Hand-over note after the visit to a packaging hall

The customer packs food cartons and still stacks them by hand. They want a movable collaborative palletizing robot cell, and others have asked for the same. Plan for 150 a year.

**The work**
- Cartons 400 x 300 to 600 x 400 mm, 200 to 300 mm high, up to 17 kg. They have flat, closed tops and stand without gaps on the pallet.
- Payload 25 kg, including whatever holds the carton.
- Seven cartons a minute, two shifts a day.
- Pallets 1200 x 1100 x 150 mm, one on each side. Stacks reach 2.2 m above the floor.
- The infeed conveyor is 700 mm high and ends at the cell's short end.

**The place**
- The bay is 3.3 m wide, and the base may take 2.0 m of its length.
- Two people must push the cell to another line, through a doorway 1.4 m wide and 2.75 m high. The goods lift takes 700 kg.
- 220 V, one phase, 3.5 kW at most; compressed air at 6 bar.
- 5 to 35 °C, dry, with cardboard dust.

**Safety and interfaces**
- No fence. People walk past, so ISO/TS 15066 applies. A floor scanner on site reports when the area is clear.
- A carton must stay held if the mains fail.
- The customer's other tools fit ISO 9409-1-50-4-M6, and ours must take them.

**Money and our shop**
- The selling price is 60,000 euros, so our cost must stay under 36,000.
- We are machine builders with our own metal shop. No single part may need more than 25,000 euros of tooling. Four fitters must finish three cells a week.

The designer's answer:

**Reaching both ends of the stack**

The farthest carton decides the layout. With a deck 720 mm wide and 20 mm of play, a pallet begins 380 mm from the centreline. The centre of a 400 x 300 carton in its far corner then lies 1330 mm out and 410 mm along, which is 1392 mm from the base axis.

A gantry could serve both pallets, but it would span about 3 m at more than 2.2 m height and couldn't go through the door. I take a jointed arm.

The arm has 850 mm from shoulder to elbow and 830 mm to the wrist, 1680 mm together. The tool sits 158 mm to the side, so 1383 mm of the distance lies in the arm's plane. The cups hang 413 mm under the wrist's pitch axis. The wrist therefore works from 150 + 200 + 413 = 763 mm on the lowest layer to 2200 + 100 + 413 = 2713 mm when it approaches the top one. A fixed shoulder halfway up would need √(1383² + 975²) = 1692 mm, more than the arm has. A longer arm would load the shoulder further, and that joint is already the tightest.

So the arm stands on a lift. With the shoulder at 1490 mm when the lift is down, about 270 mm of stroke would just do. I choose 600 mm, which keeps the elbow well bent at the top. The shoulder moves between 1490 and 2090 mm, and the worst layer needs 1562 mm of reach. At 80 mm/s a full stroke takes 7.5 s, so the lift moves between layers and not with every carton.

**Standing firm, yet going through a door**

The feet under the deck stand 305 mm from the centreline. With the arm out sideways, I estimate 810 N m from weight. A stop from 1.5 m/s in 0.4 s adds about 80 kg x 3.75 m/s² x 2.3 m = 690 N m. With a load on, the cell resists with 620 kg x 9.81 x 0.305 m = 1855 N m, which is too little margin next to people. Ballast would use up the 700 kg, so I add two outriggers, which move the tipping edge at the sides to 780 mm from the base axis. Toward the conveyor it lies at 685 mm, where the cell resists with 620 x 9.81 x 0.685 = 4170 N m against the 1500 N m. Each comes off with two M10 screws, and the cell is then 1230 mm wide. The screws clamp through welded sleeves, so they don't crush the hollow section.

The base is welded from S235 hollow section, 110 mm high with 5 mm walls. Four castors hang 15 mm clear of the floor while the six feet are down.

**A lift that can't drop the arm**

The column is a 140 mm square tube on two size 25 rails. The four blocks stand 223 mm apart in height. The 1500 N m above puts at most 1500 / 0.223 = 6.7 kN on a pair, against 26.5 kN for each block. The tower is bolted, so no weld warps the rail seats.

A 25 x 5 ball screw carries about 163 kg, or 1.6 kN, against 2.5 kN rated for the lift's drive and 16.9 kN for the screw. That load turns the screw back with at most 1.6 kN x 5 mm / 2π = 1.3 N m. The motor drives through a belt, and a belt can break, so a second brake of 4 N m sits on the screw itself. The arm plate stops 30 mm above the roof, 25 mm on the buffer. A soft safety edge, 24 mm high, lies in that gap and stops the lift from going down on a hand.

**Carrying the load in a slim arm**

All six joints share one construction: a hollow strain wave reducer, a frameless 48 V motor, a brake and two encoders. Geared servo motors would be simpler to buy, but they would leave hoses and cables outside, where people and cartons catch them.

| Joint | Needed, N m | Rated / peak, N m |
|---|---|---|
| Base | 240 to stop about 96 kg m² at 2.5 rad/s² | 688 / 1534 |
| Shoulder | 680 over the far row, 810 at full reach (estimates) | 688 / 1534 |
| Elbow | 330 (estimate) | 382 / 841 |
| Forearm roll | For the payload alone: 25 x 9.81 x 0.158 = 39 held; 39 + 94 N x 0.56 m = 92 in a sideways stop | 87 / 204 |
| Wrist pitch | 94 N x 0.56 m = 53 in a stop | 87 / 204 |
| Flange | about 9 to turn a carton | 87 / 204 |

At full reach the shoulder exceeds its rating but stays under the 1096 N m that its gear allows as a mean. Its brake holds 7 x 160 = 1120 N m, 1.4 times the worst load. The base carries no weight and gets a weaker brake, so a stop doesn't throw the carton off.

The roll joint passes its rating only briefly, in a stop, and stays far under its peak. But its bearing carries the whole forearm, about 250 N m of tilt. It therefore has the wrist's motor on a size 32 gear, whose bearing allows 400 N m. A brake stop of the loaded shoulder at full reach raises the tilt to an estimated 365 N m, only 9% under that limit, so this case has to be worked out exactly before release.

The upper arm is a 6061 tube of 120 x 4 mm. At the 1050 N m to which the shoulder's drive is limited, it sees 1050 / 40.9 cm³ = 26 MPa. The holes for the spring pins about triple that to 78 MPa, against a fatigue strength of about 97 MPa for 6061-T6. Sixteen axial M5 screws clamp each end. At the other link joints, except the forearm's root, radial countersunk screws draw the faces together, and dowels are reamed in afterwards.

The joint housings could be die cast, but tools of that size don't suit 150 to 300 pieces a year or the tooling limit. Milling from solid wastes most of the block. I have them sand cast in A356. The process asks for 5 to 6 mm walls, a core that rests in three open ends, and stock on those ends for machining. The cost aim also makes me use one black ABS cap on the three large joints, which gives its mould 450 shots a year.

**Holding cartons, and feeding the hand**

Cartons without gaps leave no room for forks or clamps, so I lift them by their tops. Ten 60 mm cups at 95 N hold 950 N. A 17 kg carton in a 3.75 m/s² lift asks 17 x 13.6 = 230 N. Tilting is the harder case: I estimate that one row of cups peels at 30 N m, while a stop asks 12 to 14. The air valve and the ejector are open without current, so the vacuum outlasts the mains for as long as the hall's air lasts.

The air tube runs on each joint's axis, with a rotary elbow to take its twist. Two power wires and a data cable lie round it in a PTFE liner, with a bow of slack in the next housing. A drag chain crosses the lift. At the arm's foot power, data and air end in one plug and one air union.

**Building three a week**

Base, lift, cabinet, electrics and arm are built side by side. The lift and the wired mounting plate are bolted to the deck, and the cabinet is lowered over them. Each joint is built up on its reducer and then put into its housing. The arm is joined from the foot outward, wired and tested, and then plugged on. In service a cap comes off with three screws, and keyed plugs between the boards let one joint be changed alone.

**Check against the brief**

- Payload 25 kg: within the shoulder's rating over the pallets by estimate, with only 8 N m to spare; to be tested.
- Stack of 2.2 m on both pallets: met, with 118 mm of reach left at the worst layer.
- Infeed at 700 mm: met. The centre of a 600 mm carton lies 755 + 300 = 1055 mm from the base axis, and the wrist works at 700 + 200 + 413 = 1313 mm. Even with the lift up that takes at most √(1055² + 777²) = 1310 mm of the arm's 1680.
- Seven a minute: that leaves 8.6 s a carton; to be tested. It can hold only while the scanner reports a clear area. At 250 mm/s the 2 x 1.33 m to the far row and back takes 10.6 s, and at the 100 mm/s for head height 26.6 s; the customer must say whether the rate may drop while people are near.
- Two shifts: the shoulder's effective torque is about 450 N m by estimate, against 688 N m rated; to be tested.
- Bay: met, 2980 mm wide and 1760 mm long over the feet's pads.
- Doorway: met, 1230 x 2471 mm with the outriggers off and the lift down.
- Goods lift: about 600 kg; to be weighed.
- Pushing by two people: about 600 x 9.81 x 0.03 = 180 N on a level floor; to be tested.
- Supply of 3.5 kW: the arm's breaker passes 32 A x 48 V = 1.5 kW for long, and lifting and controls add 0.4 kW. Short peaks near the arm supply's 3000 W would pass the limit, since 3000 + 400 W leaves only 100 W for losses. So the controller caps the arm's peaks at 2500 W. With a tenth lost in the supply, by estimate, the cell then takes 2500 / 0.9 + 400 = 3180 W; to be tested.
- Air at 6 bar: the valve, the long tube and six rotary elbows take some of that on the way, so the ejector is made for 4 bar. That leaves 2 bar for the loss; to be tested. The regulator is set so that 4 bar reach the ejector.
- Tool interface: met for bolt circle, pilot and pin, but missed for tools without a hollow centre. The air union stands 14 mm out of the flange's face, so such a tool fits only once the union is taken out. The air port must move to the flange's side; the room there has to be worked out.
- ISO/TS 15066: a pinned belly may take only 110 N and a face 65 N, so the controller allows 250 mm/s and 110 N near people, and 65 N at head height; to be tested by measurement. A face struck at 250 mm/s takes about 0.25 x √(4.4 kg x 75 000 N/m) = 144 N, so the speed there is held to 100 mm/s, which gives 57 N.
- Carton held without mains: not shown if the compressor stops too. The customer must say how long the hall's air then lasts, and if that is too short, the cell needs an air tank of its own; to be tested.
- Dust and temperature: lip seals, gaskets and a filter fan; to be tested.
- Cost and tooling: not costed; parts and moulds must be priced against the 36,000 and 25,000 euros before release. Sand castings, shared caps and one joint construction serve them.
- Three cells a week: to be tested.

Three weak spots need a remedy. If the shoulder's brake closes on a loaded down-stroke at full reach, I estimate 1075 N m of tilt on the base bearing, which allows 1100. A larger reducer wouldn't fit, since this one's flange already takes 190 of the housing's 198 mm. So the base must get a housing whose lower end is widened for a larger one, while its upper end still takes the shared cap; how the wide end passes the neck and meets the arm's foot has to be worked out. Collisions are sensed from motor current and the two encoders, without torque sensors. If the contact tests fail, these must be added, and the joints lengthened to take them. Without power no brake can be released; someone trapped must push the base through its brake, with 480 N m / 1.4 m = 340 N plus gear friction. A battery and a held button must free each brake singly; how to keep the arm from dropping then has to be worked out. The model that follows lacks the air port on the flange's side, the base's wider housing and the release for the brakes, and can't be released without them.

design.py (build123d, millimetres) builds the pieces and their assembly, and ends with product, the parts list, where each made piece names the folder of its shop programs. Part 1 of 5:

FILE: design.py
"""Collaborative palletizing cell: a six-axis arm with a vacuum gripper on a 600 mm lift, in a cabinet on a T-shaped base."""

import functools
import math
from collections import defaultdict
from typing import NamedTuple

from build123d import *


# ---------------------------------------------------------------- sizes: base
DECK_Z, DECK_T, DECK_L, DECK_W, DECK_X0 = 250, 15, 1730, 720, -740
DEBURR = 0.5  # the radius on the cut edges of base and cabinet that a hand meets
TUBE, RAIL_W, TUBE_WALL, TUBE_CAP = 110, 70, 5, 3
FRAME_Z = DECK_Z - DECK_T - TUBE
CROSSBAR_X, END_RAIL_X = DECK_X0 + TUBE / 2, DECK_X0 + DECK_L - TUBE / 2
CROSSBAR_L, OUTRIGGER_L, OUTRIGGER_FOOT = 976, 984, 52
CROSS_MEMBER_X = (-60, 150)
STRAP_SPAN, STRAP_W, STRAP_T, STRAP_SCREWS = 1230, 100, 15, (-95, -30, 30, 95)
SLEEVE_D, SLEEVE_WALL = 20, 4  # the strap screws clamp through these sleeves, not across the hollow tube
STRAP_L = STRAP_SPAN - CROSSBAR_L
FOOT_Y, FOOT_PAD, FOOT_STEM, FOOT_PLATE, FOOT_PLATE_T = 305, 140, 165, 50, 20
CASTORS = ((CROSSBAR_X + 5, 160, -1), (790, 315, 1))  # x, y, and the way that the wheel trails; each swivels clear of the nearest foot
CASTOR_H, CASTOR_WHEEL, CASTOR_TRAIL, CASTOR_HOLES, CASTOR_PLATE, CASTOR_PLATE_T = 100, 75, 30, (62, 52), 90, 10
PALLET_SENSOR, SENSOR_X, SENSOR_SCREWS = (20, 32, 11), 35, 25.4  # under each bottom strap, level with a pallet's cross boards (EN 13698-1)
SENSOR_LEAD, SENSOR_EXIT_Y, DECK_CABLE_X, DECK_EARTH = (30, 345), 120, -260, (400, -20)

# ---------------------------------------------------------------- sizes: cabinet (heights from the deck)
CAB_X0, CAB_SEAM, CAB_X1, CAB_W, CAB_H, SHEET, BEND = -330, 297, 950, 380, 980, 2, 2
REAR_R, FRONT_R, SLOPE_X, SLOPE = 18, 55, 655, 43
DOOR_X0, DOOR_X1, DOOR_Z0, DOOR_Z1, DOOR_GAP, DOOR_DEPTH, PIVOT_IN = -295, 255, 50, 945, 4, 22, 11
LATCH_X, LATCH_Z, LATCH_PLAY, LUG_T, LUG_GAP = -213, 500, 1, 12, 2
SCREEN, SCREEN_CUT, SCREEN_STUDS, SCREEN_AT = (235, 270), (205, 240), (221, 256), 145
BUTTON_AT, BUTTON_PITCH, PANEL_HOLE = 350, 70, 22.3
SIDE_VENT, SIDE_VENT_AT, FRONT_VENT, FRONT_VENT_Z, VENT_RIM = (170, 122), (410, 906), (160, 150), 110, 16
ISOLATOR_AT, ISOLATOR_SCREWS, GRIP, GRIP_Z = (596, 915), 48, (220, 36), 635
SERVICE, SERVICE_AT, SERVICE_RIM, SERVICE_GRIP_UP, KEYHOLE = (490, 690), (585, 390), 25, 150, (9, 10)
FLOOR_T, FLOOR_RIM, FLOOR_SCREWS_X = 3, 28, (-270, -40, 190, 885)
PANEL_Y, PANEL_W, PANEL_H, PANEL_T, PANEL_FLANGE = -155, 560, 720, 3, 60
WAY_Y, WAY_Z, WAY_D, PARTITION_SCREWS_Z = 135, (90, 760), 80, (300, 660)
TRAY, TRAY_X, TRAY_BELOW = (150, 50, 24), (-135, 75), 30
STRIP, STRIP_W, STRIP_H, STRIP_TAIL = (340, 220), 14, 24, (-100, 103)  # under the arm plate
MAINS_Z, MAINS_D, MAINS_CONDUIT, MAINS_CONDUIT_X, INLET_BACK = 900, 12, (20, 1.5), (-170, 530), (45, 65)  # the way from the inlet to the isolator: height, cable, conduit and its ends, the inlet's cover and gland
REGULATOR_AT, INLET_AT, CHAIN_FIXED = (0, 500), (-120, MAINS_Z), (132, 660)  # on the rear wall

# ---------------------------------------------------------------- sizes: lift
STROKE, OVERRUN, SCREW_D, SCREW_LEAD, SCREW_END, SCREW_TOP = 600, 5, 25, 5, 291, 1098
PLATE_T, FACING, LIFT_X0, LIFT_X1, LIFT_W = 20, 1, -190, 290, 270
FACED_T = PLATE_T - FACING
LIFT_Z = DECK_Z + FACED_T
LIFT_SCREWS = [(x, y) for x in (-165, 20, 185, 265) for y in (-118, 118)]
COLUMN, COLUMN_WALL, COLUMN_Z, COLUMN_SCREWS = 140, 6, 432, 50
FINGER_GAP = 25  # ISO 13854: it is left under the arm plate even on the buffer
ARM_PLATE_Z, ARM_PLATE_W, ARM_PLATE_X0 = DECK_Z + CAB_H + FINGER_GAP + OVERRUN, 230, -235
CARRIAGE_W, CARRIAGE_H, CARRIAGE_Z = 260, 320, LIFT_Z + 20
GUIDE_Y, GUIDE_W, GUIDE_H, GUIDE_L, GUIDE_PITCH, GUIDE_Z, GUIDE_SEAT = 100, 23, 22, 940, 60, 278, 2
BLOCK_L, BLOCK_W, BLOCK_H, BLOCK_SCREWS, BLOCK_UP = 84, 48, 40, 35, 13  # the lower blocks' screws pass over and under the drive bracket
GUIDE_X = COLUMN / 2 + PLATE_T - GUIDE_SEAT + BLOCK_H
TOWER_H, RIB_T, RIB_Y, RIB_FOOT, RIB_TOP = 950, 15, 65, 135, 50
TOWER_BACK = GUIDE_X - GUIDE_SEAT + PLATE_T
TOWER_SCREWS_Y, RIB_SCREWS_X, RIB_SCREWS_Z = (40, 80, 118), (30, 75, 120), (60, 330, 600, 870)
STOP, STOP_SCREWS, BUFFER_D, BUFFER_H = (32, 40, 30), 12, 25, 15
STOP_Z = CARRIAGE_Z + STOP[2] + STROKE + OVERRUN + BUFFER_H
FLAG_Z, FLAG_H, FLAG_OUT = CARRIAGE_Z + 150, 40, 27
SWITCH_X, SWITCH_Y, SWITCH_GAP, SWITCH_PLAY = GUIDE_X - 3, -145, 2, 8  # the switches stand beside the tower, behind the door
SWITCH_Z = (FLAG_Z - 2, FLAG_Z + FLAG_H + 8, FLAG_Z + FLAG_H + STROKE + 2)  # lower limit, home, upper limit; the limits trip 2 past the stroke, before the buffers
SWITCH_RAIL, SWITCH_RAIL_AT, SWITCH_RAIL_SCREWS = (700, 50, 3), (760, -133), (-120, (550, 785, 1020))
HAT_X0, HAT_X1, HAT_W, HAT_H, HAT_T, HAT_WALL, HAT_WINDOW = -186, 55, 180, 85, 15 - FACING, 15, (94, 84)
HAT_SCREWS_X, HAT_Y, HAT_Z = (-150, 25), (HAT_W - HAT_WALL) / 2, LIFT_Z + HAT_H
HAT_SCREWS = [(x, side * HAT_Y) for x in HAT_SCREWS_X for side in (-1, 1)]
GUARD_LEG, GUARD_SCREWS_Z = (20, 30), (30, 44)
BELT_PITCH, BELT_W, BELT_Z, PULLEY_TEETH, MOTOR_X, MOTOR_SCREWS = 5, 15, 310, 30, -125, 64
SUPPORT_SCREWS, SUPPORT_H, SUPPORT_PILOT = 50, 52, 46
MOTOR_PLATE, MOTOR_PLATE_SCREWS, BELT_TAKE_UP = (100, 120, 8), (68, 102), 12
MOTOR_Z = HAT_Z - HAT_T
LIFT_BRAKE, LIFT_BRAKE_PCD, BRAKE_LEAD_Z, BRAKE_LEAD_HOLE = (86, 18), 76, MOTOR_Z - 11, 12
NUT_SCREWS = [(25.5 * math.cos(math.radians(a)), 25.5 * math.sin(math.radians(a))) for a in (0, 45, 135, 180, 225, 315)]
DUCT_X, DUCT_W, DUCT_Z, CHAIN_SCREWS, CHAIN_OUT = -200, 120, 570, 48, 24
BOX_L, BOX_H, BOX_SCREWS = 118, 50, (25, 95)
FOOT_PORT_Z, FOOT_PLUG_OUT, FOOT_AIR_ANGLE, FOOT_AIR_Y = 28, 60, 135, 92  # the arm's socket and air port in its foot

# ---------------------------------------------------------------- sizes: arm
FIT, SNUG, SLIP, GLUE, TUBE_GLUE, EDGE = 0.04, 0.02, 0.1, 0.06, 0.4, 0.5  # play on the diameter of a pilot, a spigot with radial screws, one with axial screws, a bonded seat and a bonded drawn tube; lead-in chamfer
SHOULDER_Z, SHOULDER_Y, UPPER_ARM, FOREARM = 1490, 240, 850, 830
ELBOW_Z = SHOULDER_Z + UPPER_ARM
ARM_FOOT_Z, ARM_FOOT_D, ARM_FOOT_T, ARM_FOOT_PCD, DOWEL_SLOT = ARM_PLATE_Z + PLATE_T, 228, 12, 208, (12, 8 + FIT)
UPPER_TUBE, UPPER_WALL, FORE_TUBE, FORE_WALL, FLARE, SOCKET = 120, 4, 90, 3, 50, 40
LINK_PIN, LINK_PIN_L, LINK_PIN_Z = 6, 10, 32  # two spring pins clock each socket on its tube, and back up the bond
RELIEF = 0.5  # behind a spigot that seats on its shoulder
DRAW = 0.15  # a neck's countersinks lie this much further from its face than the spigot's threads, so that each cone draws the faces together
DOWEL_GRIP = 0.02  # a radial dowel's hole is reamed this much under size
CLAMP_SEAT, CLAMP_PIN, CLAMP_PIN_CLEAR = 8, (4, 10), 4.2  # the seats of a socket's axial screws over its shoulder, the dowel that clocks it, and its hole for that dowel
NOSE_BACK, NOSE_LEAD, SEAL_COLLAR = 3, (2.5, 15), 2  # a seal's track begins so far behind the output's face, with a lead-in of this length and angle; the wall round the seal
CAP_SLANT, CAP_WALL, CAP_DRAFT, CAP_SCREW_IN, STOCK = 13, 3, 1, 8, 3
CAP_ROOT, CAP_SEAT_R = CAP_WALL / 2, 0.4  # the radius where a screw's well meets the cap's wall, and that round the screw's seat
CAP_GASKET_T, CAP_GASKET_W, CAP_GAP = 1.5, 5, 1  # foam, squeezed by a third
CAP_STOP_WALL, CAP_EYE_PLAY, CAP_EYE_WEB = 1.5, 0.7, 2  # the wall of the collar under each screw's well; the room round it in the gasket's eye, and that eye's web
SHAFT_D, SHAFT_FLATS, WIRE_TUBE, WIRE_BORE, WIRE_CHAMFER, BEARING_D, BEARING_W = 25, 23.6, 20, 18, 0.4, 37, 7  # bearing 6805
LINER_WALL, LINER_FLARE, TUBE_LIP, MOUTH_D = 0.5, 3, 2, 26  # the wire tube's PTFE liner and the radius of its mouth; the flange's lip under the tube, and the room beyond
TUBE_BEARING = (27, 4)  # bearing 6704, which steadies the wire tube in the rotor shaft
BRIDGE_X, BRIDGE_POST, BRIDGE_PLATE, BRIDGE_SCREWS, BRIDGE_ENDS = -56, (10, 40, 41), (25, 88, 5.6), 11.5, (-44, 40)  # heat bridge under each large board, and the screws that hold the board on it
BRIDGE_BOSS, GAP_PAD = 7, (14, 70, 0.8)  # four bosses set the gap in which the pad is squeezed by a fifth
SWIVEL_D, SWIVEL_UP, SWIVEL_OUT, TIE_UP, TIE_W = 13.5, 21, 24, 11.5, 2.5  # the air line's rotary elbow over each board, and the tie that holds the wires to its body
AIR_D, POWER_D, DATA_D, TOOL_LEAD_D, UNION_IN, UNION_OUT = 8, 3.4, 4, 3, 12, 20  # the lines in the arm; an air union's two ends, from its seat
POST_R, READER_UP, BOARD_UP, BOARD_T, BOARD_BORE = 31, 15, 8, 1.6, 21
RING_TOP, RING_HUB, RING_GAP = READER_UP - 1, (1, 6.5), 1.5  # the encoder rings over the brake's face: their tops, the motor ring's hub, the room between them
POST_ANGLES, BRAKE_ANGLES, LEAD_ANGLE, PLUG_ANGLE, READER_ANGLE, BRAKE_LEAD_ANGLE = (0, 120, 240), (60, 180, 300), 220, -38, 16, -74
BUS_PLUG_Y, SMALL_PLUG_R, PLUG_H, SMALL_PLUG_H, POLE_PITCH, POLE_D = 35, 36, 14, 8, 6.5, 3
TOOL_T, TOOL_PCD, TOOL_PILOT, TOOL_RECESS = 42, 50, 31.5, 6  # ISO 9409-1-50-4-M6
TOOL_WEB, TOOL_SOCKET_UP, TOOL_PLUG = 7, 18, (13, 16)  # the web that takes the tool's air port; its socket over the face, and the plug's outlet

# ---------------------------------------------------------------- sizes: gripper
STEM_L, STEM_D, STEM_BORE, STEM_FLANGE, STEM_T, STEM_SLOT = 196, 32, 23, 63, 10, (12, 20, 38)
GRIPPER, GRIPPER_WALL, GRIPPER_ROOF, GRIPPER_BRIDGE, CUP_PLATE_T, GRIPPER_SCREWS = (120, 300, 48), 14, 6, (76, 22), 8, (109, 66)
GASKET_T, REBATE, RING_GROOVE, VACUUM_PORT = 2, (4.5, 1.6), (16, 21.4, 1.5), 12  # the gasket is squeezed 20% and the O-ring 25%
# Ten cups hold 950 N. Under a carton of 19.7 kg and 300 high one row peels at 30 N m; a stop on the ramp asks 12, and one on the brakes 14
CUP_D, CUP_H, CUP_GRID, CUP_THREAD = 60, 36, (80, 64, 2, 5), (9.73, 0.907)  # G1/8
EJECTOR_Y, EJECTOR_SCREWS, PORT_X, GRIPPER_R, CHAMBER_R, PILOT_DEPTH = 90, 54, 28, 4, 11, 5


class Board(NamedTuple):
    """A joint's drive board: a disc with the wire tube's hole at the origin."""

    name: str
    d: int
    x: int  # the disc's centre
    plug: str  # the motor's plug, its place and its pitch
    plug_x: int
    pitch: float

    def edge(self, angle):
        """How far its edge lies from the joint's axis."""
        return self.x * math.cos(math.radians(angle)) + math.sqrt(self.d**2 / 4 - (self.x * math.sin(math.radians(angle))) ** 2)


SMALL_BOARD, LARGE_BOARD = Board("Drive board", 86, 0, "Motor plug", -36, POLE_PITCH), Board("Large drive board", 124, -13, "Large motor plug", -67, 10.16)


class Drive(NamedTuple):
    """One size of joint drive; z = 0 is the reducer's seat, the output lies at -z."""

    name: str
    size: int
    ratio: int
    gear: tuple  # the reducer's rated and peak torque, and the tilting moment that its bearing allows, N m
    rated: int  # at the joint, with this motor
    peak: int
    speed: int
    flange: tuple  # reducer flange: diameter, thickness
    ring: tuple  # its screws: circle, count, thread, length
    body: tuple  # reducer body: diameter, depth
    nose: tuple  # seal track, seal's outside, seal's width
    output: tuple  # output disc: diameter, distance from the seat
    output_ring: tuple  # circle, count, thread, length
    intake: tuple  # input boss, shaft, bore
    intake_ring: tuple
    motor: tuple  # outside, stack, stator bore, rotor bore, end winding, N m
    can: tuple  # motor housing: outside, height of its end wall over the input boss
    can_ring: tuple
    brake: tuple  # diameter, height, N m holding and slipping
    brake_ring: tuple
    spigot: tuple  # output flange: diameter, thickness; the neck round it
    radial: tuple  # count, thread, length; the length of two dowels of that diameter
    tube_seat: int  # how deep the wire tube stands in the output flange
    board: Board
    grams: tuple  # reducer housing, output, input; stator, rotor; brake
    skirt: tuple = (0, 0)  # diameter and thickness of a disc on the output flange, where the reducer is wider than the next link's neck
    axial: tuple = ()  # the ring of screws that clamps a link's socket on this face, in place of radial ones

    @property
    def rim(self):
        return self.flange[1] + self.ring[2] + 1.5

    @property
    def seam(self):
        return self.rim + self.skirt[1]

    @property
    def output_t(self):
        return self.spigot[1] + self.skirt[1]

    @property
    def spigot_l(self):
        return self.output[1] + self.output_t - self.seam

    @property
    def radial_at(self):
        return self.spigot_l - self.spigot[1] / 2

    @property
    def spigot_d(self):
        return self.spigot[0] - (SLIP if self.axial else SNUG)

    @property
    def z_seal(self):
        return NOSE_BACK + NOSE_LEAD[0] + 1 - self.output[1]

    @property
    def z_input(self):
        return self.body[1] + 7

    @property
    def z_stack(self):
        return self.z_input + 4

    @property
    def z_lead(self):
        return self.z_stack + self.motor[1] + 3.5

    @property
    def z_heads(self):
        return self.z_input + self.intake_ring[3] - self.intake_ring[2] - 2

    @property
    def z_steady(self):
        return self.z_heads - 8 - TUBE_BEARING[1] if self.intake[2] > 30 else self.z_input

    @property
    def z_wall(self):
        return self.z_input + self.can[1]

    @property
    def z_bearing(self):
        return self.z_wall + 2

    @property
    def z_brake(self):
        return self.z_bearing + BEARING_W + 1

    @property
    def z_encoder(self):
        return self.z_brake + self.brake[1]

    @property
    def z_board(self):
        return self.z_encoder + READER_UP + BOARD_T + BOARD_UP


# With 25 kg on, the shoulder holds 680 N m over the far row of a pallet and 810 at full reach (its gear allows a mean of 1096), the elbow 330 at most, and the roll joint's bearing is tilted by 250.
# The shoulder's brake, closing on a loaded down-stroke at full reach, tilts the base's bearing by 1075 N m and the roll joint's by 365; its drive is held to 1050 N m.
LARGE = Drive("Large", 50, 160, (688, 1534, 1100), 688, 1534, 120, (190, 16), (178, 12, 6, 30), (164, 44), (148, 156, 7), (134, 34), (100, 12, 8, 20), (70, 62, 52), (61, 6, 5, 50),
              (130, 36, 98, 82, 6.5, 7.6), (138, 49), (151, 6, 5, 12), (100, 22, 7, 6), (90, 3, 4, 30), (168, 16, 188), (16, 8, 25, 20), 14, LARGE_BOARD, (7700, 2300, 860, 1380, 600, 900))
MEDIUM = Drive("Medium", 40, 160, (382, 841, 600), 382, 841, 120, (166, 13), (154, 12, 6, 25), (140, 38), (110, 118, 6), (100, 30), (76, 12, 8, 25), (60, 54, 44), (52, 6, 4, 35),
               (115, 24, 87, 72, 6.5, 4), (123, 37), (131, 6, 4, 12), (100, 22, 3, 2.6), (90, 3, 4, 30), (126, 14, 144), (12, 8, 20, 20), 12, LARGE_BOARD, (4300, 1150, 550, 780, 340, 850), (172, 6))
SMALL = Drive("Small", 25, 100, (87, 204, 156), 87, 204, 180, (108, 9), (99, 8, 4, 16), (90, 28), (80, 86, 5), (72, 23), (58, 8, 5, 16), (40, 34, 26), (34, 6, 3, 30),
              (70, 18, 51, 40, 5, 1.25), (76, 31), (83, 6, 3, 10), (72, 16, 2, 1.7), (64, 3, 3, 25), (92, 12, 108), (8, 6, 16, 16), 10, SMALL_BOARD, (1430, 420, 200, 260, 110, 340))
SWING = LARGE._replace(brake=MEDIUM.brake, grams=LARGE.grams[:5] + MEDIUM.grams[5:])  # the base holds no weight, and a stronger brake would throw the carton off
ROLL = SMALL._replace(name="Roll", size=32, gear=(178, 433, 400), flange=(142, 11), ring=(130, 12, 5, 20), body=(115, 28), nose=(105, 113, 6), output=(97, 26), output_ring=(68, 8, 6, 30),
                      tube_seat=7, grams=(2700, 900, 250) + SMALL.grams[3:], spigot=(92, 4, 114), skirt=(148, 22), axial=(103, 12, 5, 30))  # the wrist's motor on a larger gear, whose bearing carries the whole forearm
UPPER_END = MEDIUM._replace(spigot=(124, 14, 144), axial=(133, 16, 5, 20))  # both ends of the upper arm: 88 kN of preload keep their faces shut up to 2900 N m


def sized(d, feature):
    """The size whose name a part of this drive bears; drives that agree in a feature share the part."""
    return next(one.name for one in (LARGE, MEDIUM, SMALL, ROLL) if getattr(one, feature) == getattr(d, feature)) + " "


class Cap(NamedTuple):
    """A housing's outline and the cap that closes it; the neck points along +x, the lobe along -x."""

    name: str
    r: int
    lobe: tuple  # offset and radius, if it has one
    low: int  # the cap's height on the neck's side
    edge: int
    screw: int


LARGE_CAP, FOREARM_CAP, WRIST_CAP = Cap("Large cap", 99, (56, 75), 18, 13, 4), Cap("Forearm cap", 76, (), 24, 16, 4), Cap("Wrist cap", 58, (), 30, 12, 3)


class Housing(NamedTuple):
    name: str
    drive: Drive
    cap: Cap
    neck: Drive  # the spigot that its neck takes
    neck_z: float
    neck_x: float
    top: float
    nose: float  # radius at the output end
    wall: float


NECK_L, NECK_M, NECK_S, BASE_NECK_Z, ELBOW_NECK_Z = 132, 128, 84, 103, 100
BASE = Housing("Base housing", SWING, LARGE_CAP, LARGE, BASE_NECK_Z, NECK_L, 222, LARGE_CAP.r, 6)
SHOULDER = Housing("Shoulder housing", LARGE, LARGE_CAP, UPPER_END, SHOULDER_Y - NECK_L - LARGE.seam, NECK_M, 190, LARGE_CAP.r, 6)
ELBOW = Housing("Elbow housing", MEDIUM, LARGE_CAP, UPPER_END, ELBOW_NECK_Z, NECK_M, 200, 88, 6)
FORE = Housing("Forearm housing", ROLL, FOREARM_CAP, MEDIUM, 84, SHOULDER_Y - ELBOW_NECK_Z - MEDIUM.seam, 235, FOREARM_CAP.r, 5)
WRIST = Housing("Wrist housing", SMALL, WRIST_CAP, SMALL, 60, NECK_S, 152, WRIST_CAP.r, 5)
WRIST_Y = NECK_S + SMALL.seam + WRIST.neck_z
UPPER_TUBE_L = UPPER_ARM - 2 * (NECK_M + FLARE - SOCKET)
FORE_TUBE_X0 = -FORE.neck_z - ROLL.seam - ROLL.spigot_l - (FLARE - SOCKET)
FORE_TUBE_L = FOREARM - NECK_S - (FLARE - SOCKET) + FORE_TUBE_X0
TOOL_Z = ELBOW_Z - WRIST.neck_z - SMALL.output[1] - TOOL_T

# ---------------------------------------------------------------- features
X, Y, Z = Vector(1, 0, 0), Vector(0, 1, 0), Vector(0, 0, 1)
ON, UNDER = (Align.CENTER, Align.CENTER, Align.MIN), (Align.CENTER, Align.CENTER, Align.MAX)
PITCH = {3: 0.5, 4: 0.7, 5: 0.8, 6: 1, 8: 1.25, 10: 1.5, 12: 1.75, 20: 2.5}
CLEAR = {3: 3.4, 4: 4.5, 5: 5.5, 6: 6.6, 8: 9, 10: 11, 12: 13.5}
HEAD = {3: 5.5, 4: 7, 5: 8.5, 6: 10, 8: 13, 10: 16, 12: 18}
KEY = {3: 2.5, 4: 3, 5: 4, 6: 5, 8: 6, 10: 8, 12: 10}
SPOT = {5: 10, 6: 11, 8: 14, 10: 18}
CLINCH = {4: (5.4, 7.9, 2), 6: (8.7, 11, 4)}  # self-clinching nuts: shank and hole, body, height
SUNK = 0.5  # a radial screw's head lies this far under the skin


class Bore(NamedTuple):
    """A hole from its mouth inward."""

    at: Vector
    along: Vector
    d: float
    depth: float
    blind: bool = False
    thread: float = 0
    thread_depth: float = 0
    pitch: float = 0
    sink: float = 0
    spot: tuple = ()
    ream: bool = False


def plain(points, along, d, depth, **more):
    return [Bore(Vector(p), along, d, depth, **more) for p in points]


def tapped(points, along, m, depth, blind=False, pitch=0):
    """Tapped holes; a blind one is drilled three pitches deeper than its thread."""
    pitch = pitch or PITCH[m]
    return plain(points, along, round((m - pitch) * 20) / 20, depth + 3 * pitch * blind, blind=blind, thread=m, thread_depth=depth, pitch=pitch)


def sunk(points, along, m, depth):
    """Clearance holes, counterbored for a socket head."""
    return plain(points, along, CLEAR[m], depth, spot=(SPOT[m], m + 0.5))


def clinched(points, along, m, t):
    """Holes in sheet for self-clinching nuts, from the side on which the screw comes."""
    return plain(points, along, CLINCH[m][0], t)


def polar(r, angle, z=0):
    return Vector(r * math.cos(math.radians(angle)), r * math.sin(math.radians(angle)), z)


def circle_of(pcd, count, z, start=0.5):
    return [polar(pcd / 2, (k + start) * 360 / count, z) for k in range(count)]


def corners(w, h, z=0, x=0, y=0):
    return [Vector(x + i * w / 2, y + j * h / 2, z) for i in (-1, 1) for j in (-1, 1)]


def moved(bores, plane):
    """Holes drawn on a plane, in the piece's coordinates."""
    return [b._replace(at=plane.from_local_coords(b.at), along=plane.from_local_coords(b.along) - plane.origin) for b in bores]


def outline(points):
    """A closed outline; a point with a third number is reached by an arc of that radius, anticlockwise if it is positive."""
    with BuildSketch() as sketch:
        with BuildLine():
            for a, b in zip(points, points[1:] + points[:1]):
                RadiusArc(a[:2], b[:2], -b[2]) if len(b) > 2 else Line(a[:2], b)
        make_face()
    return sketch.sketch


def turned(profile):
    """A piece of revolution about z, from its half section (radius, z)."""
    with BuildPart() as part:
        revolve(Plane.XZ * outline(profile), Axis.Z)
    return part.part


def sleeve(inner, outer, z0, z1):
    return turned([(inner / 2, z0), (outer / 2, z0), (outer / 2, z1), (inner / 2, z1)])


@functools.cache
def hole_form(d, depth, thread, thread_depth, sink, spot):
    mouth = [(thread / 2, -1), (thread / 2, thread_depth)] if thread else [(d / 2, -1)]
    if thread and thread_depth < depth:
        mouth.append((d / 2, thread_depth))
    if sink:
        mouth = [(sink / 2 + 1, -1), (d / 2, (sink - d) / 2)]
    if spot:
        mouth = [(spot[0] / 2, -1), (spot[0] / 2, spot[1]), (d / 2, spot[1])]
    return turned([(0, -1), *mouth, *([(d / 2, depth)] if depth > thread_depth else []), (0, depth)])


def drill(bores):
    """Cuts holes in the piece that is being built."""
    forms = [hole_form(b.d, b.depth, b.thread, b.thread_depth, b.sink, b.spot) for b in bores]
    add([Plane(b.at, z_dir=b.along).location * form for b, form in zip(bores, forms)], mode=Mode.SUBTRACT)


def plate(w, h, t, bores=(), r=3, x=0, y=0):
    """A plate with rounded corners on z = 0."""
    with BuildPart() as part:
        with BuildSketch(), Locations((x, y)):
            RectangleRounded(w, h, r)
        extrude(amount=t)
        if bores:
            drill(bores)
    return part.part


def box_tube(length, w, h, wall, bores=()):
    """A hollow section along x, centred."""
    with BuildPart() as part:
        with BuildSketch(Plane.YZ):
            RectangleRounded(w, h, 2 * wall)
            RectangleRounded(w - 2 * wall, h - 2 * wall, wall, mode=Mode.SUBTRACT)
        extrude(amount=length / 2, both=True)
        if bores:
            drill(bores)
    return part.part


def fold(at, out, up, width, length, t=SHEET, r=BEND, angle=90):
    """A bend and the flange behind it. It starts at the middle of a sheet's edge, on the outside of the bend, runs out and turns toward up."""
    s, c = math.sin(math.radians(angle)), math.cos(math.radians(angle))
    outer, inner = ((r + t) * s, (r + t) * (1 - c)), (r * s, r + t - r * c)
    tips = [(p[0] + length * c, p[1] + length * s) for p in (outer, inner)] if length else []
    with BuildPart() as part:
        extrude(Plane(at, x_dir=out, z_dir=out.cross(up)) * outline([(0, 0), (*outer, r + t), *tips, inner, (0, t, -r)]), amount=width / 2, both=True)
    return part.part


# ---------------------------------------------------------------- arm: housings and caps
def egg(r, lobe, shrink=0):
    """The outline round a barrel and its lobe."""
    if not lobe:
        with BuildSketch() as sketch:
            Circle(r - shrink)
        return sketch.sketch
    (offset, small), big = (lobe[0], lobe[1] - shrink), r - shrink
    angle = 90 + math.degrees(math.asin((big - small) / offset))
    a, b = polar(big, angle), polar(small, angle) - X * offset
    with BuildSketch() as sketch:
        with BuildLine():
            ThreePointArc((a.X, -a.Y), (big, 0), a)
            Line(a, b)
            ThreePointArc(b, (-offset - small, 0), (b.X, -b.Y))
            Line((b.X, -b.Y), (a.X, -a.Y))
        make_face()
    return sketch.sketch


def cap_seam(cap, top):
    """The slanted face on which a cap sits: high at the neck, low at the lobe."""
    slant = math.radians(CAP_SLANT)
    return Plane((cap.r, 0, top - cap.low), x_dir=(math.cos(slant), 0, math.sin(slant)), z_dir=(-math.sin(slant), 0, math.cos(slant)))


def cap_screws(cap, top):
    """Where the cap's three screws cross its seam."""
    points = [polar(cap.r - CAP_SCREW_IN, 60), polar(cap.r - CAP_SCREW_IN, -60), X * (CAP_SCREW_IN - (sum(cap.lobe) or cap.r))]
    return [p + Z * (top - cap.low - (cap.r - p.X) * math.tan(math.radians(CAP_SLANT))) for p in points]


def lobe_body(cap, shrink, z0, z1, r):
    with BuildPart() as part:
        extrude(Plane.XY.offset(z0) * egg(cap.r - 1.5, cap.lobe, shrink), amount=z1 - z0)
        fillet(part.faces().sort_by(Axis.Z)[0].edges(), r)
    return part.part


def neck_plane(h, x=0):
    return Plane((x, 0, h.neck_z), x_dir=Y, z_dir=X)


def front_ring(h):
    """The depth of the ring that takes the reducer's screws."""
    _, _, m, length = h.drive.ring
    return length - h.drive.flange[1] + 6 * PITCH[m] + 3


@functools.cache
def housing_skin(h):
    """The outside of a housing, with stock on its three open ends."""
    r, front = h.cap.r, 1 - h.drive.rim - 2 * STOCK
    nose = [(r, front)] if h.nose == r else [(h.nose, front), (h.nose, 1 - h.drive.rim), (r, 14, 60)]
    with BuildPart() as part:
        add(turned([(0, front), *nose, (r, h.top), (0, h.top)]), rotation=(0, 0, 180))
        with BuildSketch(neck_plane(h)):
            Circle(h.neck.spigot[2] / 2)
        extrude(amount=h.neck_x + 2 * STOCK)
        root = [e for e in part.edges() if e.geom_type not in (GeomType.LINE, GeomType.CIRCLE)]
        fillet(root, 5)
        if h.cap.lobe:
            add(lobe_body(h.cap, 0, 2, h.top, 36))
            fillet([e for e in part.edges(Select.NEW) if e.center().Z < h.top - 1], 6)
    return part.part


@functools.cache
def housing_room(h, prints=0):
    """The cored room inside a housing; it runs out through the three open ends."""
    r, ring, (body, _) = h.cap.r - h.wall, front_ring(h), h.drive.body
    front, rear, mouth = -h.drive.rim - 3 * STOCK - prints, h.top + STOCK + prints, h.drive.flange[0] / 2 - STOCK
    step, neck_r, throat = h.neck_x - h.neck.spigot_l - 8, h.neck.spigot[2] / 2 - h.wall, h.neck.spigot[0] / 2 - 4
    barrel = [(0, front), (mouth, front), (mouth, -2 * STOCK), (mouth - STOCK, -STOCK, STOCK), (body / 2 - STOCK, -STOCK), (body / 2 - STOCK, ring), (r - 4, ring), (r, ring + 4, 4), (r, rear), (0, rear)]
    neck = [(0, 0), (neck_r, 0), (neck_r, step - 10), (throat, step), (throat, h.neck_x + 3 * STOCK + prints), (0, h.neck_x + 3 * STOCK + prints)]
    with BuildPart() as part:
        add(neck_plane(h).location * turned(neck))
        split(bisect_by=Plane.XY.offset(ring + 1))
        add(turned(barrel), rotation=(0, 0, 180))
        if h.cap.lobe:
            add(lobe_body(h.cap, h.wall, ring + 1, rear, 30))
    return part.part


def cap_lugs(h):
    """Lugs in the room for the cap's screws."""
    r, deep = h.cap.screw + 3, 5 * h.cap.screw
    return [Pos(p) * turned([(0, -deep - r), (r, -deep, r), (r, 4 * STOCK), (0, 4 * STOCK)]) for p in cap_screws(h.cap, h.top - CAP_GAP)]


def radial_points(d, r, z):
    return circle_of(2 * r, d.radial[0], z, start=0)


def radial_pins(d, r, z, turn=0):
    return [polar(r, turn + 180 / d.radial[0] + side, z) for side in (0, 180)]


def inward(p):
    return Vector(-p.X, -p.Y).normalized()


def neck_wall(d):
    return (d.spigot[2] - d.spigot[0]) / 2


def neck_bores(d, face):
    """Radial holes through a neck whose face lies at this z: countersunk for the screws, and reamed with the spigot for the dowels once those are tight."""
    m, outer, z = d.radial[1], d.spigot[2] / 2, face - d.radial_at
    return [*[Bore(p, inward(p), CLEAR[m], neck_wall(d) + 1, sink=2.24 * m + 2 * SUNK) for p in radial_points(d, outer, z - DRAW)],
            *[Bore(p, inward(p), m - DOWEL_GRIP, neck_wall(d) + 1, ream=True) for p in radial_pins(d, outer, z)]]


def spigot_bores(d, z, wall=0):
    """Radial holes in a spigot, about z: tapped blind or through its wall, and reamed for the dowels. The large joints stand a quarter turn round in their necks."""
    (_, m, length, pin), r, outside = d.radial, d.spigot[0] / 2, neck_wall(d) - SUNK
    depth = wall + 1 if wall else length - outside + 2 * PITCH[m]
    return [*[b for p in radial_points(d, r, z) for b in tapped([p], inward(p), m, depth, blind=not wall)],
            *[Bore(p, inward(p), m - DOWEL_GRIP, pin - outside + 0.8, blind=True, ream=True) for p in radial_pins(d, r, z, 90 * (d is LARGE))]]


def clamp_face(d):
    """Where a clamped socket bears, from its shoulder: the forearm's collar reaches over the spigot to the skirt."""
    return -d.spigot_l * (d is ROLL)


def clamp_pin(d, z):
    return Vector(0, d.axial[0] / 2, z)


def clamp_threads(d):
    """The holes in a face at z = 0 on which a link's socket is clamped."""
    pcd, count, m, length = d.axial
    return [*tapped(circle_of(pcd, count, 0), -Z, m, length - CLAMP_SEAT + clamp_face(d) + 2 * PITCH[m], blind=True),
            *plain([clamp_pin(d, 0)], -Z, CLAMP_PIN[0], CLAMP_PIN[1] / 2 + 1, blind=True, ream=True)]


def housing_bores(h):
    pcd, count, m, length = h.drive.ring
    return {"reducer": tapped(circle_of(pcd, count, 0), Z, m, length - h.drive.flange[1] + 2 * PITCH[m], blind=True),
            "neck": moved(clamp_threads(h.neck) if h.neck.axial else neck_bores(h.neck, 0), neck_plane(h, h.neck_x)),
            "cap": tapped(cap_screws(h.cap, h.top - CAP_GAP), -Z, h.cap.screw, 3.5 * h.cap.screw, blind=True)}


def neck_depth(h):
    """The forearm housing seats on the skirt of the elbow's flange, so the floor of its neck is relieved."""
    return h.neck.spigot_l + RELIEF * (h is FORE)


def housing(h):
    d, front = h.drive, 1 - h.drive.rim
    seat = [(0, front - 1), (d.flange[0] / 2 + 0.5, front - 1), (d.flange[0] / 2 + 0.5, 0), (d.body[0] / 2 + EDGE, 0), (d.body[0] / 2, EDGE), (d.body[0] / 2, front_ring(h) + 0.5), (0, front_ring(h) + 0.5)]
    bore, deep = h.neck.spigot[0] / 2, -neck_depth(h)
    with BuildPart() as part:
        add(housing_skin(h))
        split(bisect_by=Plane.XY.offset(front))
        split(bisect_by=neck_plane(h, h.neck_x), keep=Keep.BOTTOM)
        add(housing_room(h) - cap_lugs(h), mode=Mode.SUBTRACT)
        split(bisect_by=cap_seam(h.cap, h.top - CAP_GAP), keep=Keep.BOTTOM)
        add(turned(seat), mode=Mode.SUBTRACT)
        add(neck_plane(h, h.neck_x).location * turned([(0, deep), (bore, deep), (bore, -EDGE), (bore + EDGE + 1, 1), (0, 1)]), mode=Mode.SUBTRACT)
        drill([b for group in housing_bores(h).values() for b in group])
    return part.part


def make_base_housing():
    return housing(BASE)


def make_shoulder_housing():
    return housing(SHOULDER)


def make_elbow_housing():
    return housing(ELBOW)


def make_forearm_housing():
    return housing(FORE)


def make_wrist_housing():
    return housing(WRIST)


def cap_depth(cap):
    return math.ceil(cap.low + (cap.r + (sum(cap.lobe) or cap.r)) * math.tan(math.radians(CAP_SLANT))) + 2


def cap_form(cap, wall=0):
    """A cap's outside, or the room under it, with its crown at z = 0."""
    with BuildPart() as part:
        extrude(Plane.XY.offset(-cap_depth(cap)) * egg(cap.r, cap.lobe, wall), amount=cap_depth(cap) - wall, dir=Z, taper=CAP_DRAFT)
        fillet(part.faces().sort_by(Axis.Z)[-1].edges(), cap.edge - wall)
    return part.part


def cap_room(cap):
    """The room under a cap, less its three screw wells."""
    m, depth = cap.screw, cap_depth(cap)
    with BuildPart() as part:
        add(cap_form(cap, CAP_WALL))
        for p in cap_screws(cap, 0):
            with BuildSketch(Plane((p.X, p.Y, -depth - 1), x_dir=(p.X, p.Y, 0), z_dir=Z)):
                Circle((HEAD[m] + 5) / 2)
            extrude(amount=depth + 1, taper=-CAP_DRAFT, mode=Mode.SUBTRACT)
            fillet([e for e in part.edges(Select.NEW) if e.center().Z > 1 - depth], CAP_ROOT)
    return part.part


def cap_stops(cap):
    """A collar under each well seats on the housing's lug, and sets the gasket's squeeze."""
    with BuildPart() as part:
        for p in cap_screws(cap, 0):
            with BuildSketch(Plane(p - Z * CAP_WALL)):
                Circle(CLEAR[cap.screw] / 2 + CAP_STOP_WALL)
            extrude(amount=2 * CAP_WALL, taper=-CAP_DRAFT)
        split(bisect_by=cap_seam(cap, -CAP_GAP))
    return part.part


def cap_wells(cap):
    m = cap.screw
    r, rise = HEAD[m] / 2 + 0.5, math.tan(math.radians(CAP_DRAFT * 0.7))
    return [Pos(p) * turned([(0, -3), (CLEAR[m] / 2, -3), (CLEAR[m] / 2 + 0.1, m), (r - CAP_SEAT_R, m), (r, m + CAP_SEAT_R, CAP_SEAT_R), (r - p.Z * rise, 1 - p.Z), (0, 1 - p.Z)]) for p in cap_screws(cap, 0)]


def joint_cap(cap):
    with BuildPart() as part:
        add(cap_form(cap))
        split(bisect_by=cap_seam(cap, 0))
        add(cap_stops(cap))
        add([cap_room(cap), *cap_wells(cap)], mode=Mode.SUBTRACT)
    return part.part


def make_large_cap():
    return joint_cap(LARGE_CAP)


def make_forearm_cap():
    return joint_cap(FOREARM_CAP)


def make_wrist_cap():
    return joint_cap(WRIST_CAP)


def cap_gasket(cap):
    """A flat ring on the cap's seam, with an eye round each collar."""
    seam, (offset, small) = cap_seam(cap, 0), cap.lobe or (0, cap.r)
    eyes, lobe = [seam.to_local_coords(p) for p in cap_screws(cap, 0)], ((cap.r + offset + small) / seam.x_dir.X - cap.r - small, small)  # longer by the seam's slant
    outer, inner = (Pos(-cap.r) * egg(cap.r, lobe, shrink) for shrink in (1, 1 + CAP_GASKET_W))
    hole = CLEAR[cap.screw] / 2 + CAP_STOP_WALL + CAP_EYE_PLAY
    with BuildPart() as part:
        with BuildSketch():
            add(outer)
            add(inner, mode=Mode.SUBTRACT)
            with Locations(*[(p.X, p.Y) for p in eyes]):
                Circle(hole + CAP_EYE_WEB)
                Circle(hole, mode=Mode.SUBTRACT)
        extrude(amount=CAP_GASKET_T)
    return part.part


def make_large_cap_gasket():
    return cap_gasket(LARGE_CAP)


def make_forearm_cap_gasket():
    return cap_gasket(FOREARM_CAP)


def make_wrist_cap_gasket():
    return cap_gasket(WRIST_CAP)


# ---------------------------------------------------------------- arm: the made parts of a drive
def drilled(profile, bores):
    with BuildPart() as part:
        revolve(Plane.XZ * outline(profile), Axis.Z)
        drill(bores)
    return part.part


def output_profile(d, thickness, mouth):
    """An output flange: spigot, the seal's collar and shoulder, pilot on the reducer's output, and the wire tube's seat. mouth: its bore from that seat to the outer face."""
    r, shoulder, seal, pilot, tube = d.spigot_d / 2, d.nose[0] / 2 + 1, d.nose[1] / 2, (d.output[0] + FIT) / 2, (WIRE_TUBE - FIT + GLUE) / 2
    face, disc, rim, top, foot = -d.output[1] - thickness, -d.output[1], -d.rim, d.z_seal + d.nose[2] + 1, wire_tube_ends(d)[0]
    edge, round_off, collar = d.skirt[0] / 2 or r, min(d.skirt[1] - 2, 16), seal + SEAL_COLLAR
    skirt = [(r, -d.seam), (edge - round_off, -d.seam), (edge, round_off - d.seam, round_off)] if d.skirt[1] else []
    return [*[(a, face + b) for a, b in mouth], (r - 1, face), (r, face + 1), *skirt, (edge, rim - EDGE), (edge - EDGE, rim), (collar, rim), (collar, top - EDGE), (collar - EDGE, top),
            (seal + EDGE, top), (seal, top - 1), (seal, d.z_seal), (shoulder, d.z_seal), (shoulder, disc + 2),
            (pilot + EDGE, disc + 2), (pilot, disc + 2 - EDGE), (pilot, disc), (tube + EDGE, disc), (tube, disc - EDGE), (tube, foot), (WIRE_BORE / 2, foot)]


def output_flange_profile(d):
    deep = d.output_t - d.tube_seat - TUBE_LIP
    mouth = [(WIRE_BORE / 2, deep), (MOUTH_D / 2, deep), (MOUTH_D / 2, 1), (MOUTH_D / 2 + 1, 0)] if deep else [(WIRE_BORE / 2, EDGE), (WIRE_BORE / 2 + EDGE, 0)]
    return output_profile(d, d.output_t, mouth)


def output_flange_bores(d):
    pcd, count, m, _ = d.output_ring
    face = -d.output[1] - d.output_t
    link = moved(clamp_threads(d), Plane((0, 0, -d.seam), x_dir=Y, z_dir=-Z)) if d.axial else spigot_bores(d, face + d.spigot[1] / 2)
    return sunk(circle_of(pcd, count, face), Z, m, d.output_t) + link


TOOL_FACE = Z * (-SMALL.output[1] - TOOL_T)
TOOL_CHAMBER = (TOOL_RECESS + TOOL_WEB + 1, TOOL_T - SMALL.tube_seat - TUBE_LIP)  # over the face: the socket's lead turns out of the wire tube here
TOOL_SOCKET_ON = Plane(TOOL_FACE + Vector(-SMALL.spigot_d / 2, 0, TOOL_SOCKET_UP), x_dir=-Z, z_dir=-X)


def union_bore(at, way, depth):
    return tapped([at], way, 16, depth, pitch=1)


def tool_flange_profile(grooved=True):
    (low, high), bore, port, web = TOOL_CHAMBER, WIRE_BORE / 2, union_bore(TOOL_FACE, Z, TOOL_WEB)[0].d / 2, TOOL_RECESS + TOOL_WEB
    room = [(bore, high), (MOUTH_D / 2, high), (MOUTH_D / 2, low), (bore, low)] * grooved
    return output_profile(SMALL, TOOL_T, [*room, (bore, web), (port, web), (port, TOOL_RECESS), (TOOL_PILOT / 2, TOOL_RECESS), (TOOL_PILOT / 2, EDGE), (TOOL_PILOT / 2 + EDGE, 0)])


def tool_flange_bores():
    (pcd, count, m, _), face = SMALL.output_ring, TOOL_FACE.Z
    socket = tapped([TOOL_SOCKET_ON.origin], X, 8, 8, blind=True, pitch=1)[0]._replace(depth=(SMALL.spigot[0] - MOUTH_D) / 2 + 1)
    return [*plain(circle_of(pcd, count, face), Z, CLEAR[m], TOOL_T, spot=(SPOT[m], TOOL_T - SMALL.spigot[1] + m + 0.5)), *tapped(circle_of(TOOL_PCD, 4, face), Z, 6, 12, blind=True),
            *plain([(TOOL_PCD / 2, 0, face)], Z, 6, 7, blind=True, ream=True), *union_bore(TOOL_FACE + Z * TOOL_RECESS, Z, TOOL_WEB), socket]


def rotor_shaft_profile(d, stock=0):
    """stock: what is left on the journal for grinding."""
    pilot, seat, journal, bore = (d.intake[0] + FIT) / 2, (d.motor[3] - GLUE) / 2, SHAFT_D / 2 + stock, WIRE_TUBE / 2 + 0.5
    z0, z1, collar = d.z_input - 3, d.z_encoder + RING_HUB[1], max(pilot, seat) + 2.5
    cup, floor = (TUBE_BEARING[0] + GLUE) / 2, d.z_steady + TUBE_BEARING[1]
    steady = [(bore, floor + 1), (cup - 1, floor + 1), (cup - 1, floor), (cup, floor), (cup, d.z_steady + EDGE), (cup + EDGE, d.z_steady)]
    hollow = [(d.intake[2] / 2 - 1, d.z_steady), (d.intake[2] / 2 - 1, d.z_input)] if d.z_steady > d.z_input else []
    return [(pilot + EDGE, z0), (collar, z0), (collar, d.z_stack - 1), (seat, d.z_stack - 1), (seat, d.z_heads - EDGE), (seat - EDGE, d.z_heads), (SHAFT_D / 2 + 1.5, d.z_heads),
            (SHAFT_D / 2 + 1.5, d.z_bearing), (journal, d.z_bearing), (journal, z1 - EDGE - stock), (SHAFT_D / 2 - EDGE, z1), (bore, z1), *steady, *hollow, (pilot, d.z_input), (pilot, z0 + EDGE)]


def rotor_shaft_bores(d):
    pcd, count, m, _ = d.intake_ring
    return plain(circle_of(pcd, count, d.z_input), Z, CLEAR[m], d.z_heads - d.z_input)


def rotor_shaft(d):
    with BuildPart() as part:
        add(drilled(rotor_shaft_profile(d), rotor_shaft_bores(d)))
        with Locations((0, 0, d.z_brake + 0.5)), GridLocations(SHAFT_FLATS + 4, 0, 2, 1):  # two flats drive the brake's disc
            Box(4, SHAFT_D, 2 * d.brake[1], align=ON, mode=Mode.SUBTRACT)
    return part.part


CAN_FLANGE, LEAD_HOLE = 5, 9


def motor_housing_profile(d):
    outer, flange, bore, z0, end = (d.can[0] - FIT) / 2, d.body[0] / 2 - 0.5, (d.motor[0] + GLUE) / 2, d.body[1], d.z_stack + d.motor[1]
    return [(bore + EDGE, z0 - 2), (outer - EDGE, z0 - 2), (outer, z0 - 2 + EDGE), (outer, z0), (flange, z0), (flange, z0 + CAN_FLANGE), (outer, z0 + CAN_FLANGE), (outer, d.z_brake - EDGE), (outer - EDGE, d.z_brake),
            (BEARING_D / 2 + EDGE, d.z_brake), (BEARING_D / 2, d.z_brake - EDGE), (BEARING_D / 2, d.z_bearing - 0.2), (16.5, d.z_bearing - 0.2), (16.5, d.z_wall),
            (bore - 1, d.z_wall), (bore - 1, end), (bore, end), (bore, z0 - 2 + EDGE)]


def brake_points(d, z):
    return [polar(d.brake_ring[0] / 2, a, z) for a in BRAKE_ANGLES]


def bridge_screws(z, x=BRIDGE_X):
    return [Vector(x, y, z) for y in (-BRIDGE_SCREWS, BRIDGE_SCREWS)]


def bridge_end_screws(z):
    return [Vector(BRIDGE_ENDS[0], side * BRIDGE_ENDS[1], z) for side in (-1, 1)]


def motor_housing_bores(d):
    pcd, count, m, _ = d.can_ring
    bridge = [b._replace(depth=9.2) for b in tapped(bridge_screws(d.z_brake), -Z, 4, 8, blind=True) if d.board is LARGE_BOARD]
    return [*plain(circle_of(pcd, count, d.body[1]), Z, CLEAR[m], CAN_FLANGE), *tapped(brake_points(d, d.z_brake), -Z, d.brake_ring[2], d.z_brake - d.z_wall),
            *plain([polar(d.can[0] / 2, LEAD_ANGLE, d.z_lead)], polar(-1, LEAD_ANGLE), LEAD_HOLE, 6), *bridge]


def wire_tube_ends(d):
    return -d.output[1] - d.tube_seat, d.z_encoder + RING_TOP


def wire_tube_profile(d):
    (z0, z1), a, b, c = wire_tube_ends(d), WIRE_BORE / 2, (WIRE_TUBE - FIT) / 2, WIRE_CHAMFER
    return [(a + c, z0), (b - c, z0), (b, z0 + c), (b, z1 - c), (b - c, z1), (a + c, z1), (a, z1 - c), (a, z0 + c)]


def tube_liner(d):
    """A PTFE sleeve whose ends are flared hot once it is in, so that they cover the edges of the wire tube and of the flange."""
    (foot, top), a, b, r, c = wire_tube_ends(d), WIRE_BORE / 2 - LINER_WALL, WIRE_BORE / 2, LINER_FLARE, WIRE_CHAMFER
    lip = foot - TUBE_LIP
    return turned([(a, lip), (a + r, lip - r, r), (a + r, lip - r + LINER_WALL), (b, lip, LINER_WALL - r), (b, top - c), (b + 2 * c, top + c), (a + 2 * c, top + c), (a, top - c)])

def make_large_output_flange():
    return drilled(output_flange_profile(LARGE), output_flange_bores(LARGE))


def make_large_rotor_shaft():
    return rotor_shaft(LARGE)


def make_large_motor_housing():
    return drilled(motor_housing_profile(LARGE), motor_housing_bores(LARGE))


def make_large_wire_tube():
    return turned(wire_tube_profile(LARGE))


def make_large_tube_liner():
    return tube_liner(LARGE)


def make_medium_output_flange():
    return drilled(output_flange_profile(MEDIUM), output_flange_bores(MEDIUM))


def make_medium_rotor_shaft():
    return rotor_shaft(MEDIUM)


def make_medium_motor_housing():
    return drilled(motor_housing_profile(MEDIUM), motor_housing_bores(MEDIUM))


def make_medium_wire_tube():
    return turned(wire_tube_profile(MEDIUM))


def make_medium_tube_liner():
    return tube_liner(MEDIUM)


def make_roll_output_flange():
    return drilled(output_flange_profile(ROLL), output_flange_bores(ROLL))


def make_small_output_flange():
    return drilled(output_flange_profile(SMALL), output_flange_bores(SMALL))


def make_small_rotor_shaft():
    return rotor_shaft(SMALL)


def make_small_motor_housing():
    return drilled(motor_housing_profile(SMALL), motor_housing_bores(SMALL))


def make_small_wire_tube():
    return turned(wire_tube_profile(SMALL))


def make_small_tube_liner():
    return tube_liner(SMALL)


def make_tool_flange():
    return drilled(tool_flange_profile(), tool_flange_bores())


def heat_post_bores():
    return plain(bridge_screws(BRIDGE_POST[2], 0), -Z, CLEAR[4], BRIDGE_POST[2])


def make_heat_post():
    """With the heat plate and a gap pad, it leads the heat of a large board's transistors into the motor housing."""
    with BuildPart() as part:
        Box(*BRIDGE_POST, align=ON)
        drill(heat_post_bores())
    return part.part


def heat_plate_bores():
    top = BRIDGE_PLATE[2]
    return plain(bridge_screws(top), -Z, CLEAR[4], top) + tapped(bridge_end_screws(top), -Z, 3, top)


def make_heat_plate():
    """It lies under the transistors alone, clear of the plugs' pins and of the parts on the board's underside; the board is screwed down on its four bosses."""
    long, wide, top = BRIDGE_PLATE
    with BuildPart() as part:
        with Locations((BRIDGE_X - BRIDGE_POST[0] / 2, 0)):
            Box(long, wide, top - GAP_PAD[2], align=(Align.MIN, Align.CENTER, Align.MIN))
        with Locations(*bridge_screws(0), *bridge_end_screws(0)):
            Cylinder(BRIDGE_BOSS / 2, top, align=ON)
        drill(heat_plate_bores())
    return part.part


def post_points(z):
    return [polar(POST_R, a, z) for a in POST_ANGLES]


def board_holes(board):
    """Its screws: place, hole, and the circle round it that is free of copper."""
    bridge = [(p, CLEAR[4], 8.6) for p in bridge_screws(0)] + [(p, CLEAR[3], 8.6) for p in bridge_end_screws(0)]
    return [(p, 3.2, 8) for p in post_points(0)] + bridge * (board is LARGE_BOARD)


def drive_board(board):
    with BuildPart() as part:
        with BuildSketch():
            with Locations((board.x, 0)):
                Circle(board.d / 2)
            Circle(BOARD_BORE / 2, mode=Mode.SUBTRACT)
            for at, hole, _ in board_holes(board):
                with Locations(at):
                    Circle(hole / 2, mode=Mode.SUBTRACT)
            with Locations(*corners(2 * POLE_PITCH, 2 * BUS_PLUG_Y), *[(board.plug_x, k * board.pitch) for k in (-1, 0, 1)]):
                Circle(POLE_D / 2, mode=Mode.SUBTRACT)
        extrude(amount=BOARD_T)
    return part.part


def make_drive_board():
    return drive_board(SMALL_BOARD)


def make_large_drive_board():
    return drive_board(LARGE_BOARD)


# ---------------------------------------------------------------- arm: foot and links
ARM_FOOT_H = SHOULDER_Z - BASE.neck_z - LARGE.seam - ARM_FOOT_Z
FOOT_SOCKET_ON, FOOT_AIR_ON = (Plane(polar(LARGE.spigot[2] / 2, a, FOOT_PORT_Z), x_dir=Z, z_dir=polar(1, a)) for a in (180, FOOT_AIR_ANGLE))


def arm_foot_profile():
    bore, outer, rim, seat = LARGE.spigot[0] / 2, LARGE.spigot[2] / 2, ARM_FOOT_D / 2, ARM_FOOT_H - LARGE.spigot_l
    return [(bore, 0), (rim - EDGE, 0), (rim, EDGE), (rim, ARM_FOOT_T - 1), (rim - 1, ARM_FOOT_T), (outer + 1.5, ARM_FOOT_T), (outer, ARM_FOOT_T + 1.5, -1.5), (outer, ARM_FOOT_H - EDGE), (outer - EDGE, ARM_FOOT_H),
            (bore + EDGE, ARM_FOOT_H), (bore, ARM_FOOT_H - EDGE), (bore, seat), (bore - 4, seat), (bore - 4, seat - 8), (bore, seat - 12)]


def foot_screws(z):
    return circle_of(ARM_FOOT_PCD, 8, z)


def foot_dowels(z):
    return circle_of(ARM_FOOT_PCD, 2, z)


def arm_foot_bores():
    return [*plain(foot_screws(0), Z, CLEAR[10], ARM_FOOT_T), *plain(foot_dowels(0)[1:], Z, 8, ARM_FOOT_T, ream=True), *neck_bores(LARGE, ARM_FOOT_H),
            *tapped([FOOT_SOCKET_ON.origin], X, 25, 12, pitch=1.5), *union_bore(FOOT_AIR_ON.origin, -FOOT_AIR_ON.z_dir, neck_wall(LARGE) + 1)]


def make_arm_foot():
    with BuildPart() as part:
        add(drilled(arm_foot_profile(), arm_foot_bores()))
        with BuildSketch(), Locations(foot_dowels(0)[0]):  # one dowel stands in a reamed hole, the other in this slot
            SlotOverall(*DOWEL_SLOT, rotation=90)
        extrude(amount=ARM_FOOT_T, mode=Mode.SUBTRACT)
    return part.part


def flare(d, tube):
    """The flared socket of a link tube, from its shoulder at z = 0."""
    lip, bore = tube / 2 + 2, (tube + TUBE_GLUE) / 2
    return [(d.spigot[2] / 2, 6), (lip, FLARE, -150), (bore + EDGE, FLARE), (bore, FLARE - EDGE), (bore, FLARE - SOCKET)]


def pin_bores(tube, *heights):
    """Radial holes for the spring pins, through a socket or its tube."""
    return [Bore(X * (side * (tube / 2 + 6)) + Z * z, X * -side, LINK_PIN, 12) for z in heights for side in (-1, 1)]


def spigot_flange_profile(d, tube):
    r, bore, z = d.spigot_d / 2, d.spigot[0] / 2 - 13, RELIEF - d.spigot_l
    return [(bore + 1, z), (r - 1, z), (r, z + 1), (r, 0), (d.spigot[2] / 2, 0), *flare(d, tube), (bore, FLARE - SOCKET), (bore, z + 1)]


def wrist_flange_bores():
    return spigot_bores(SMALL, -SMALL.radial_at, wall=13) + pin_bores(FORE_TUBE, LINK_PIN_Z)


def forearm_collar_profile():
    bore, outer, z = ROLL.spigot[0] / 2, ROLL.spigot[2] / 2, clamp_face(ROLL)
    return [(bore + EDGE, z), (outer - EDGE, z), (outer, z + EDGE), *flare(ROLL, FORE_TUBE), (bore - 6, FLARE - SOCKET), (bore - 6, RELIEF), (bore, RELIEF), (bore, z + EDGE)]


def clamp_bores(d):
    (pcd, count, m, _), face = d.axial, clamp_face(d)
    return plain(circle_of(pcd, count, face), Z, CLEAR[m], CLAMP_SEAT - face) + plain([clamp_pin(d, face)], Z, CLAMP_PIN_CLEAR, CLAMP_PIN[1] / 2 + 0.5, blind=True)


def clamped_socket(d, tube, profile):
    """A link's socket with a ring of axial screws, whose heads lie in flutes of its flare."""
    pcd, count, m, _ = d.axial
    with BuildPart() as part:
        revolve(Plane.XZ * outline(profile), Axis.Z)
        with BuildSketch(Plane.XY.offset(CLAMP_SEAT)), PolarLocations(pcd / 2 + SPOT[m], count, start_angle=180 / count):
            SlotCenterToCenter(2 * SPOT[m], SPOT[m])
        extrude(amount=FLARE, mode=Mode.SUBTRACT)
        drill(clamp_bores(d) + pin_bores(tube, LINK_PIN_Z))
    return part.part


def make_upper_arm_flange():
    return clamped_socket(UPPER_END, UPPER_TUBE, spigot_flange_profile(UPPER_END, UPPER_TUBE))


def make_wrist_flange():
    return drilled(spigot_flange_profile(SMALL, FORE_TUBE), wrist_flange_bores())


def make_forearm_collar():
    return clamped_socket(ROLL, FORE_TUBE, forearm_collar_profile())


def link_tube_bores(tube, length):
    end = LINK_PIN_Z - (FLARE - SOCKET)
    return pin_bores(tube, end, length - end)


def link_tube(tube, wall, length):
    with BuildPart() as part:
        add(sleeve(tube - 2 * wall, tube, 0, length))
        drill(link_tube_bores(tube, length))
    return part.part


def make_upper_arm_tube():
    return link_tube(UPPER_TUBE, UPPER_WALL, UPPER_TUBE_L)


def make_forearm_tube():
    return link_tube(FORE_TUBE, FORE_WALL, FORE_TUBE_L)


# ---------------------------------------------------------------- gripper; z = 0 is the top of its body
def stem_profile():
    bore, pilot, rim, waist = STEM_BORE / 2, (TOOL_PILOT - SLIP) / 2, STEM_FLANGE / 2, STEM_D / 2
    low = [(bore, -3), (bore + 1, -4), (pilot - EDGE, -4), (pilot, EDGE - 4), (pilot, 0), (rim - EDGE, 0), (rim, EDGE), (rim, STEM_T), (waist, STEM_T)]
    return low + [(r, STEM_L - z) for r, z in low[::-1]]


def stem_bores():
    return [b for z, way in ((0, Z), (STEM_L, -Z)) for b in plain(circle_of(TOOL_PCD, 4, z), way, CLEAR[6], STEM_T) + plain([(0, -TOOL_PCD / 2, z)], way, 6, 7, blind=True, ream=True)]


def make_gripper_stem():
    width, z0, z1 = STEM_SLOT
    with BuildPart() as part:
        revolve(Plane.XZ * outline(stem_profile()), Axis.Z)
        drill(stem_bores())
        with BuildSketch(Plane.XZ), Locations((0, (z0 + z1) / 2)):  # the air tube leaves here
            SlotCenterToCenter(z1 - z0, width, rotation=90)
        extrude(amount=-STEM_D / 2 - 1, mode=Mode.SUBTRACT)
    return part.part


def gripper_screws(z):
    return [place.position + Z * z for place in GridLocations(*GRIPPER_SCREWS, 2, 5).local_locations]


def chamber(out=0):
    """The vacuum chamber's mouth, so much wider all round: width, length, corner radius."""
    return GRIPPER[0] - 2 * (GRIPPER_WALL - out), GRIPPER[1] - 2 * (GRIPPER_WALL - out), CHAMBER_R + out
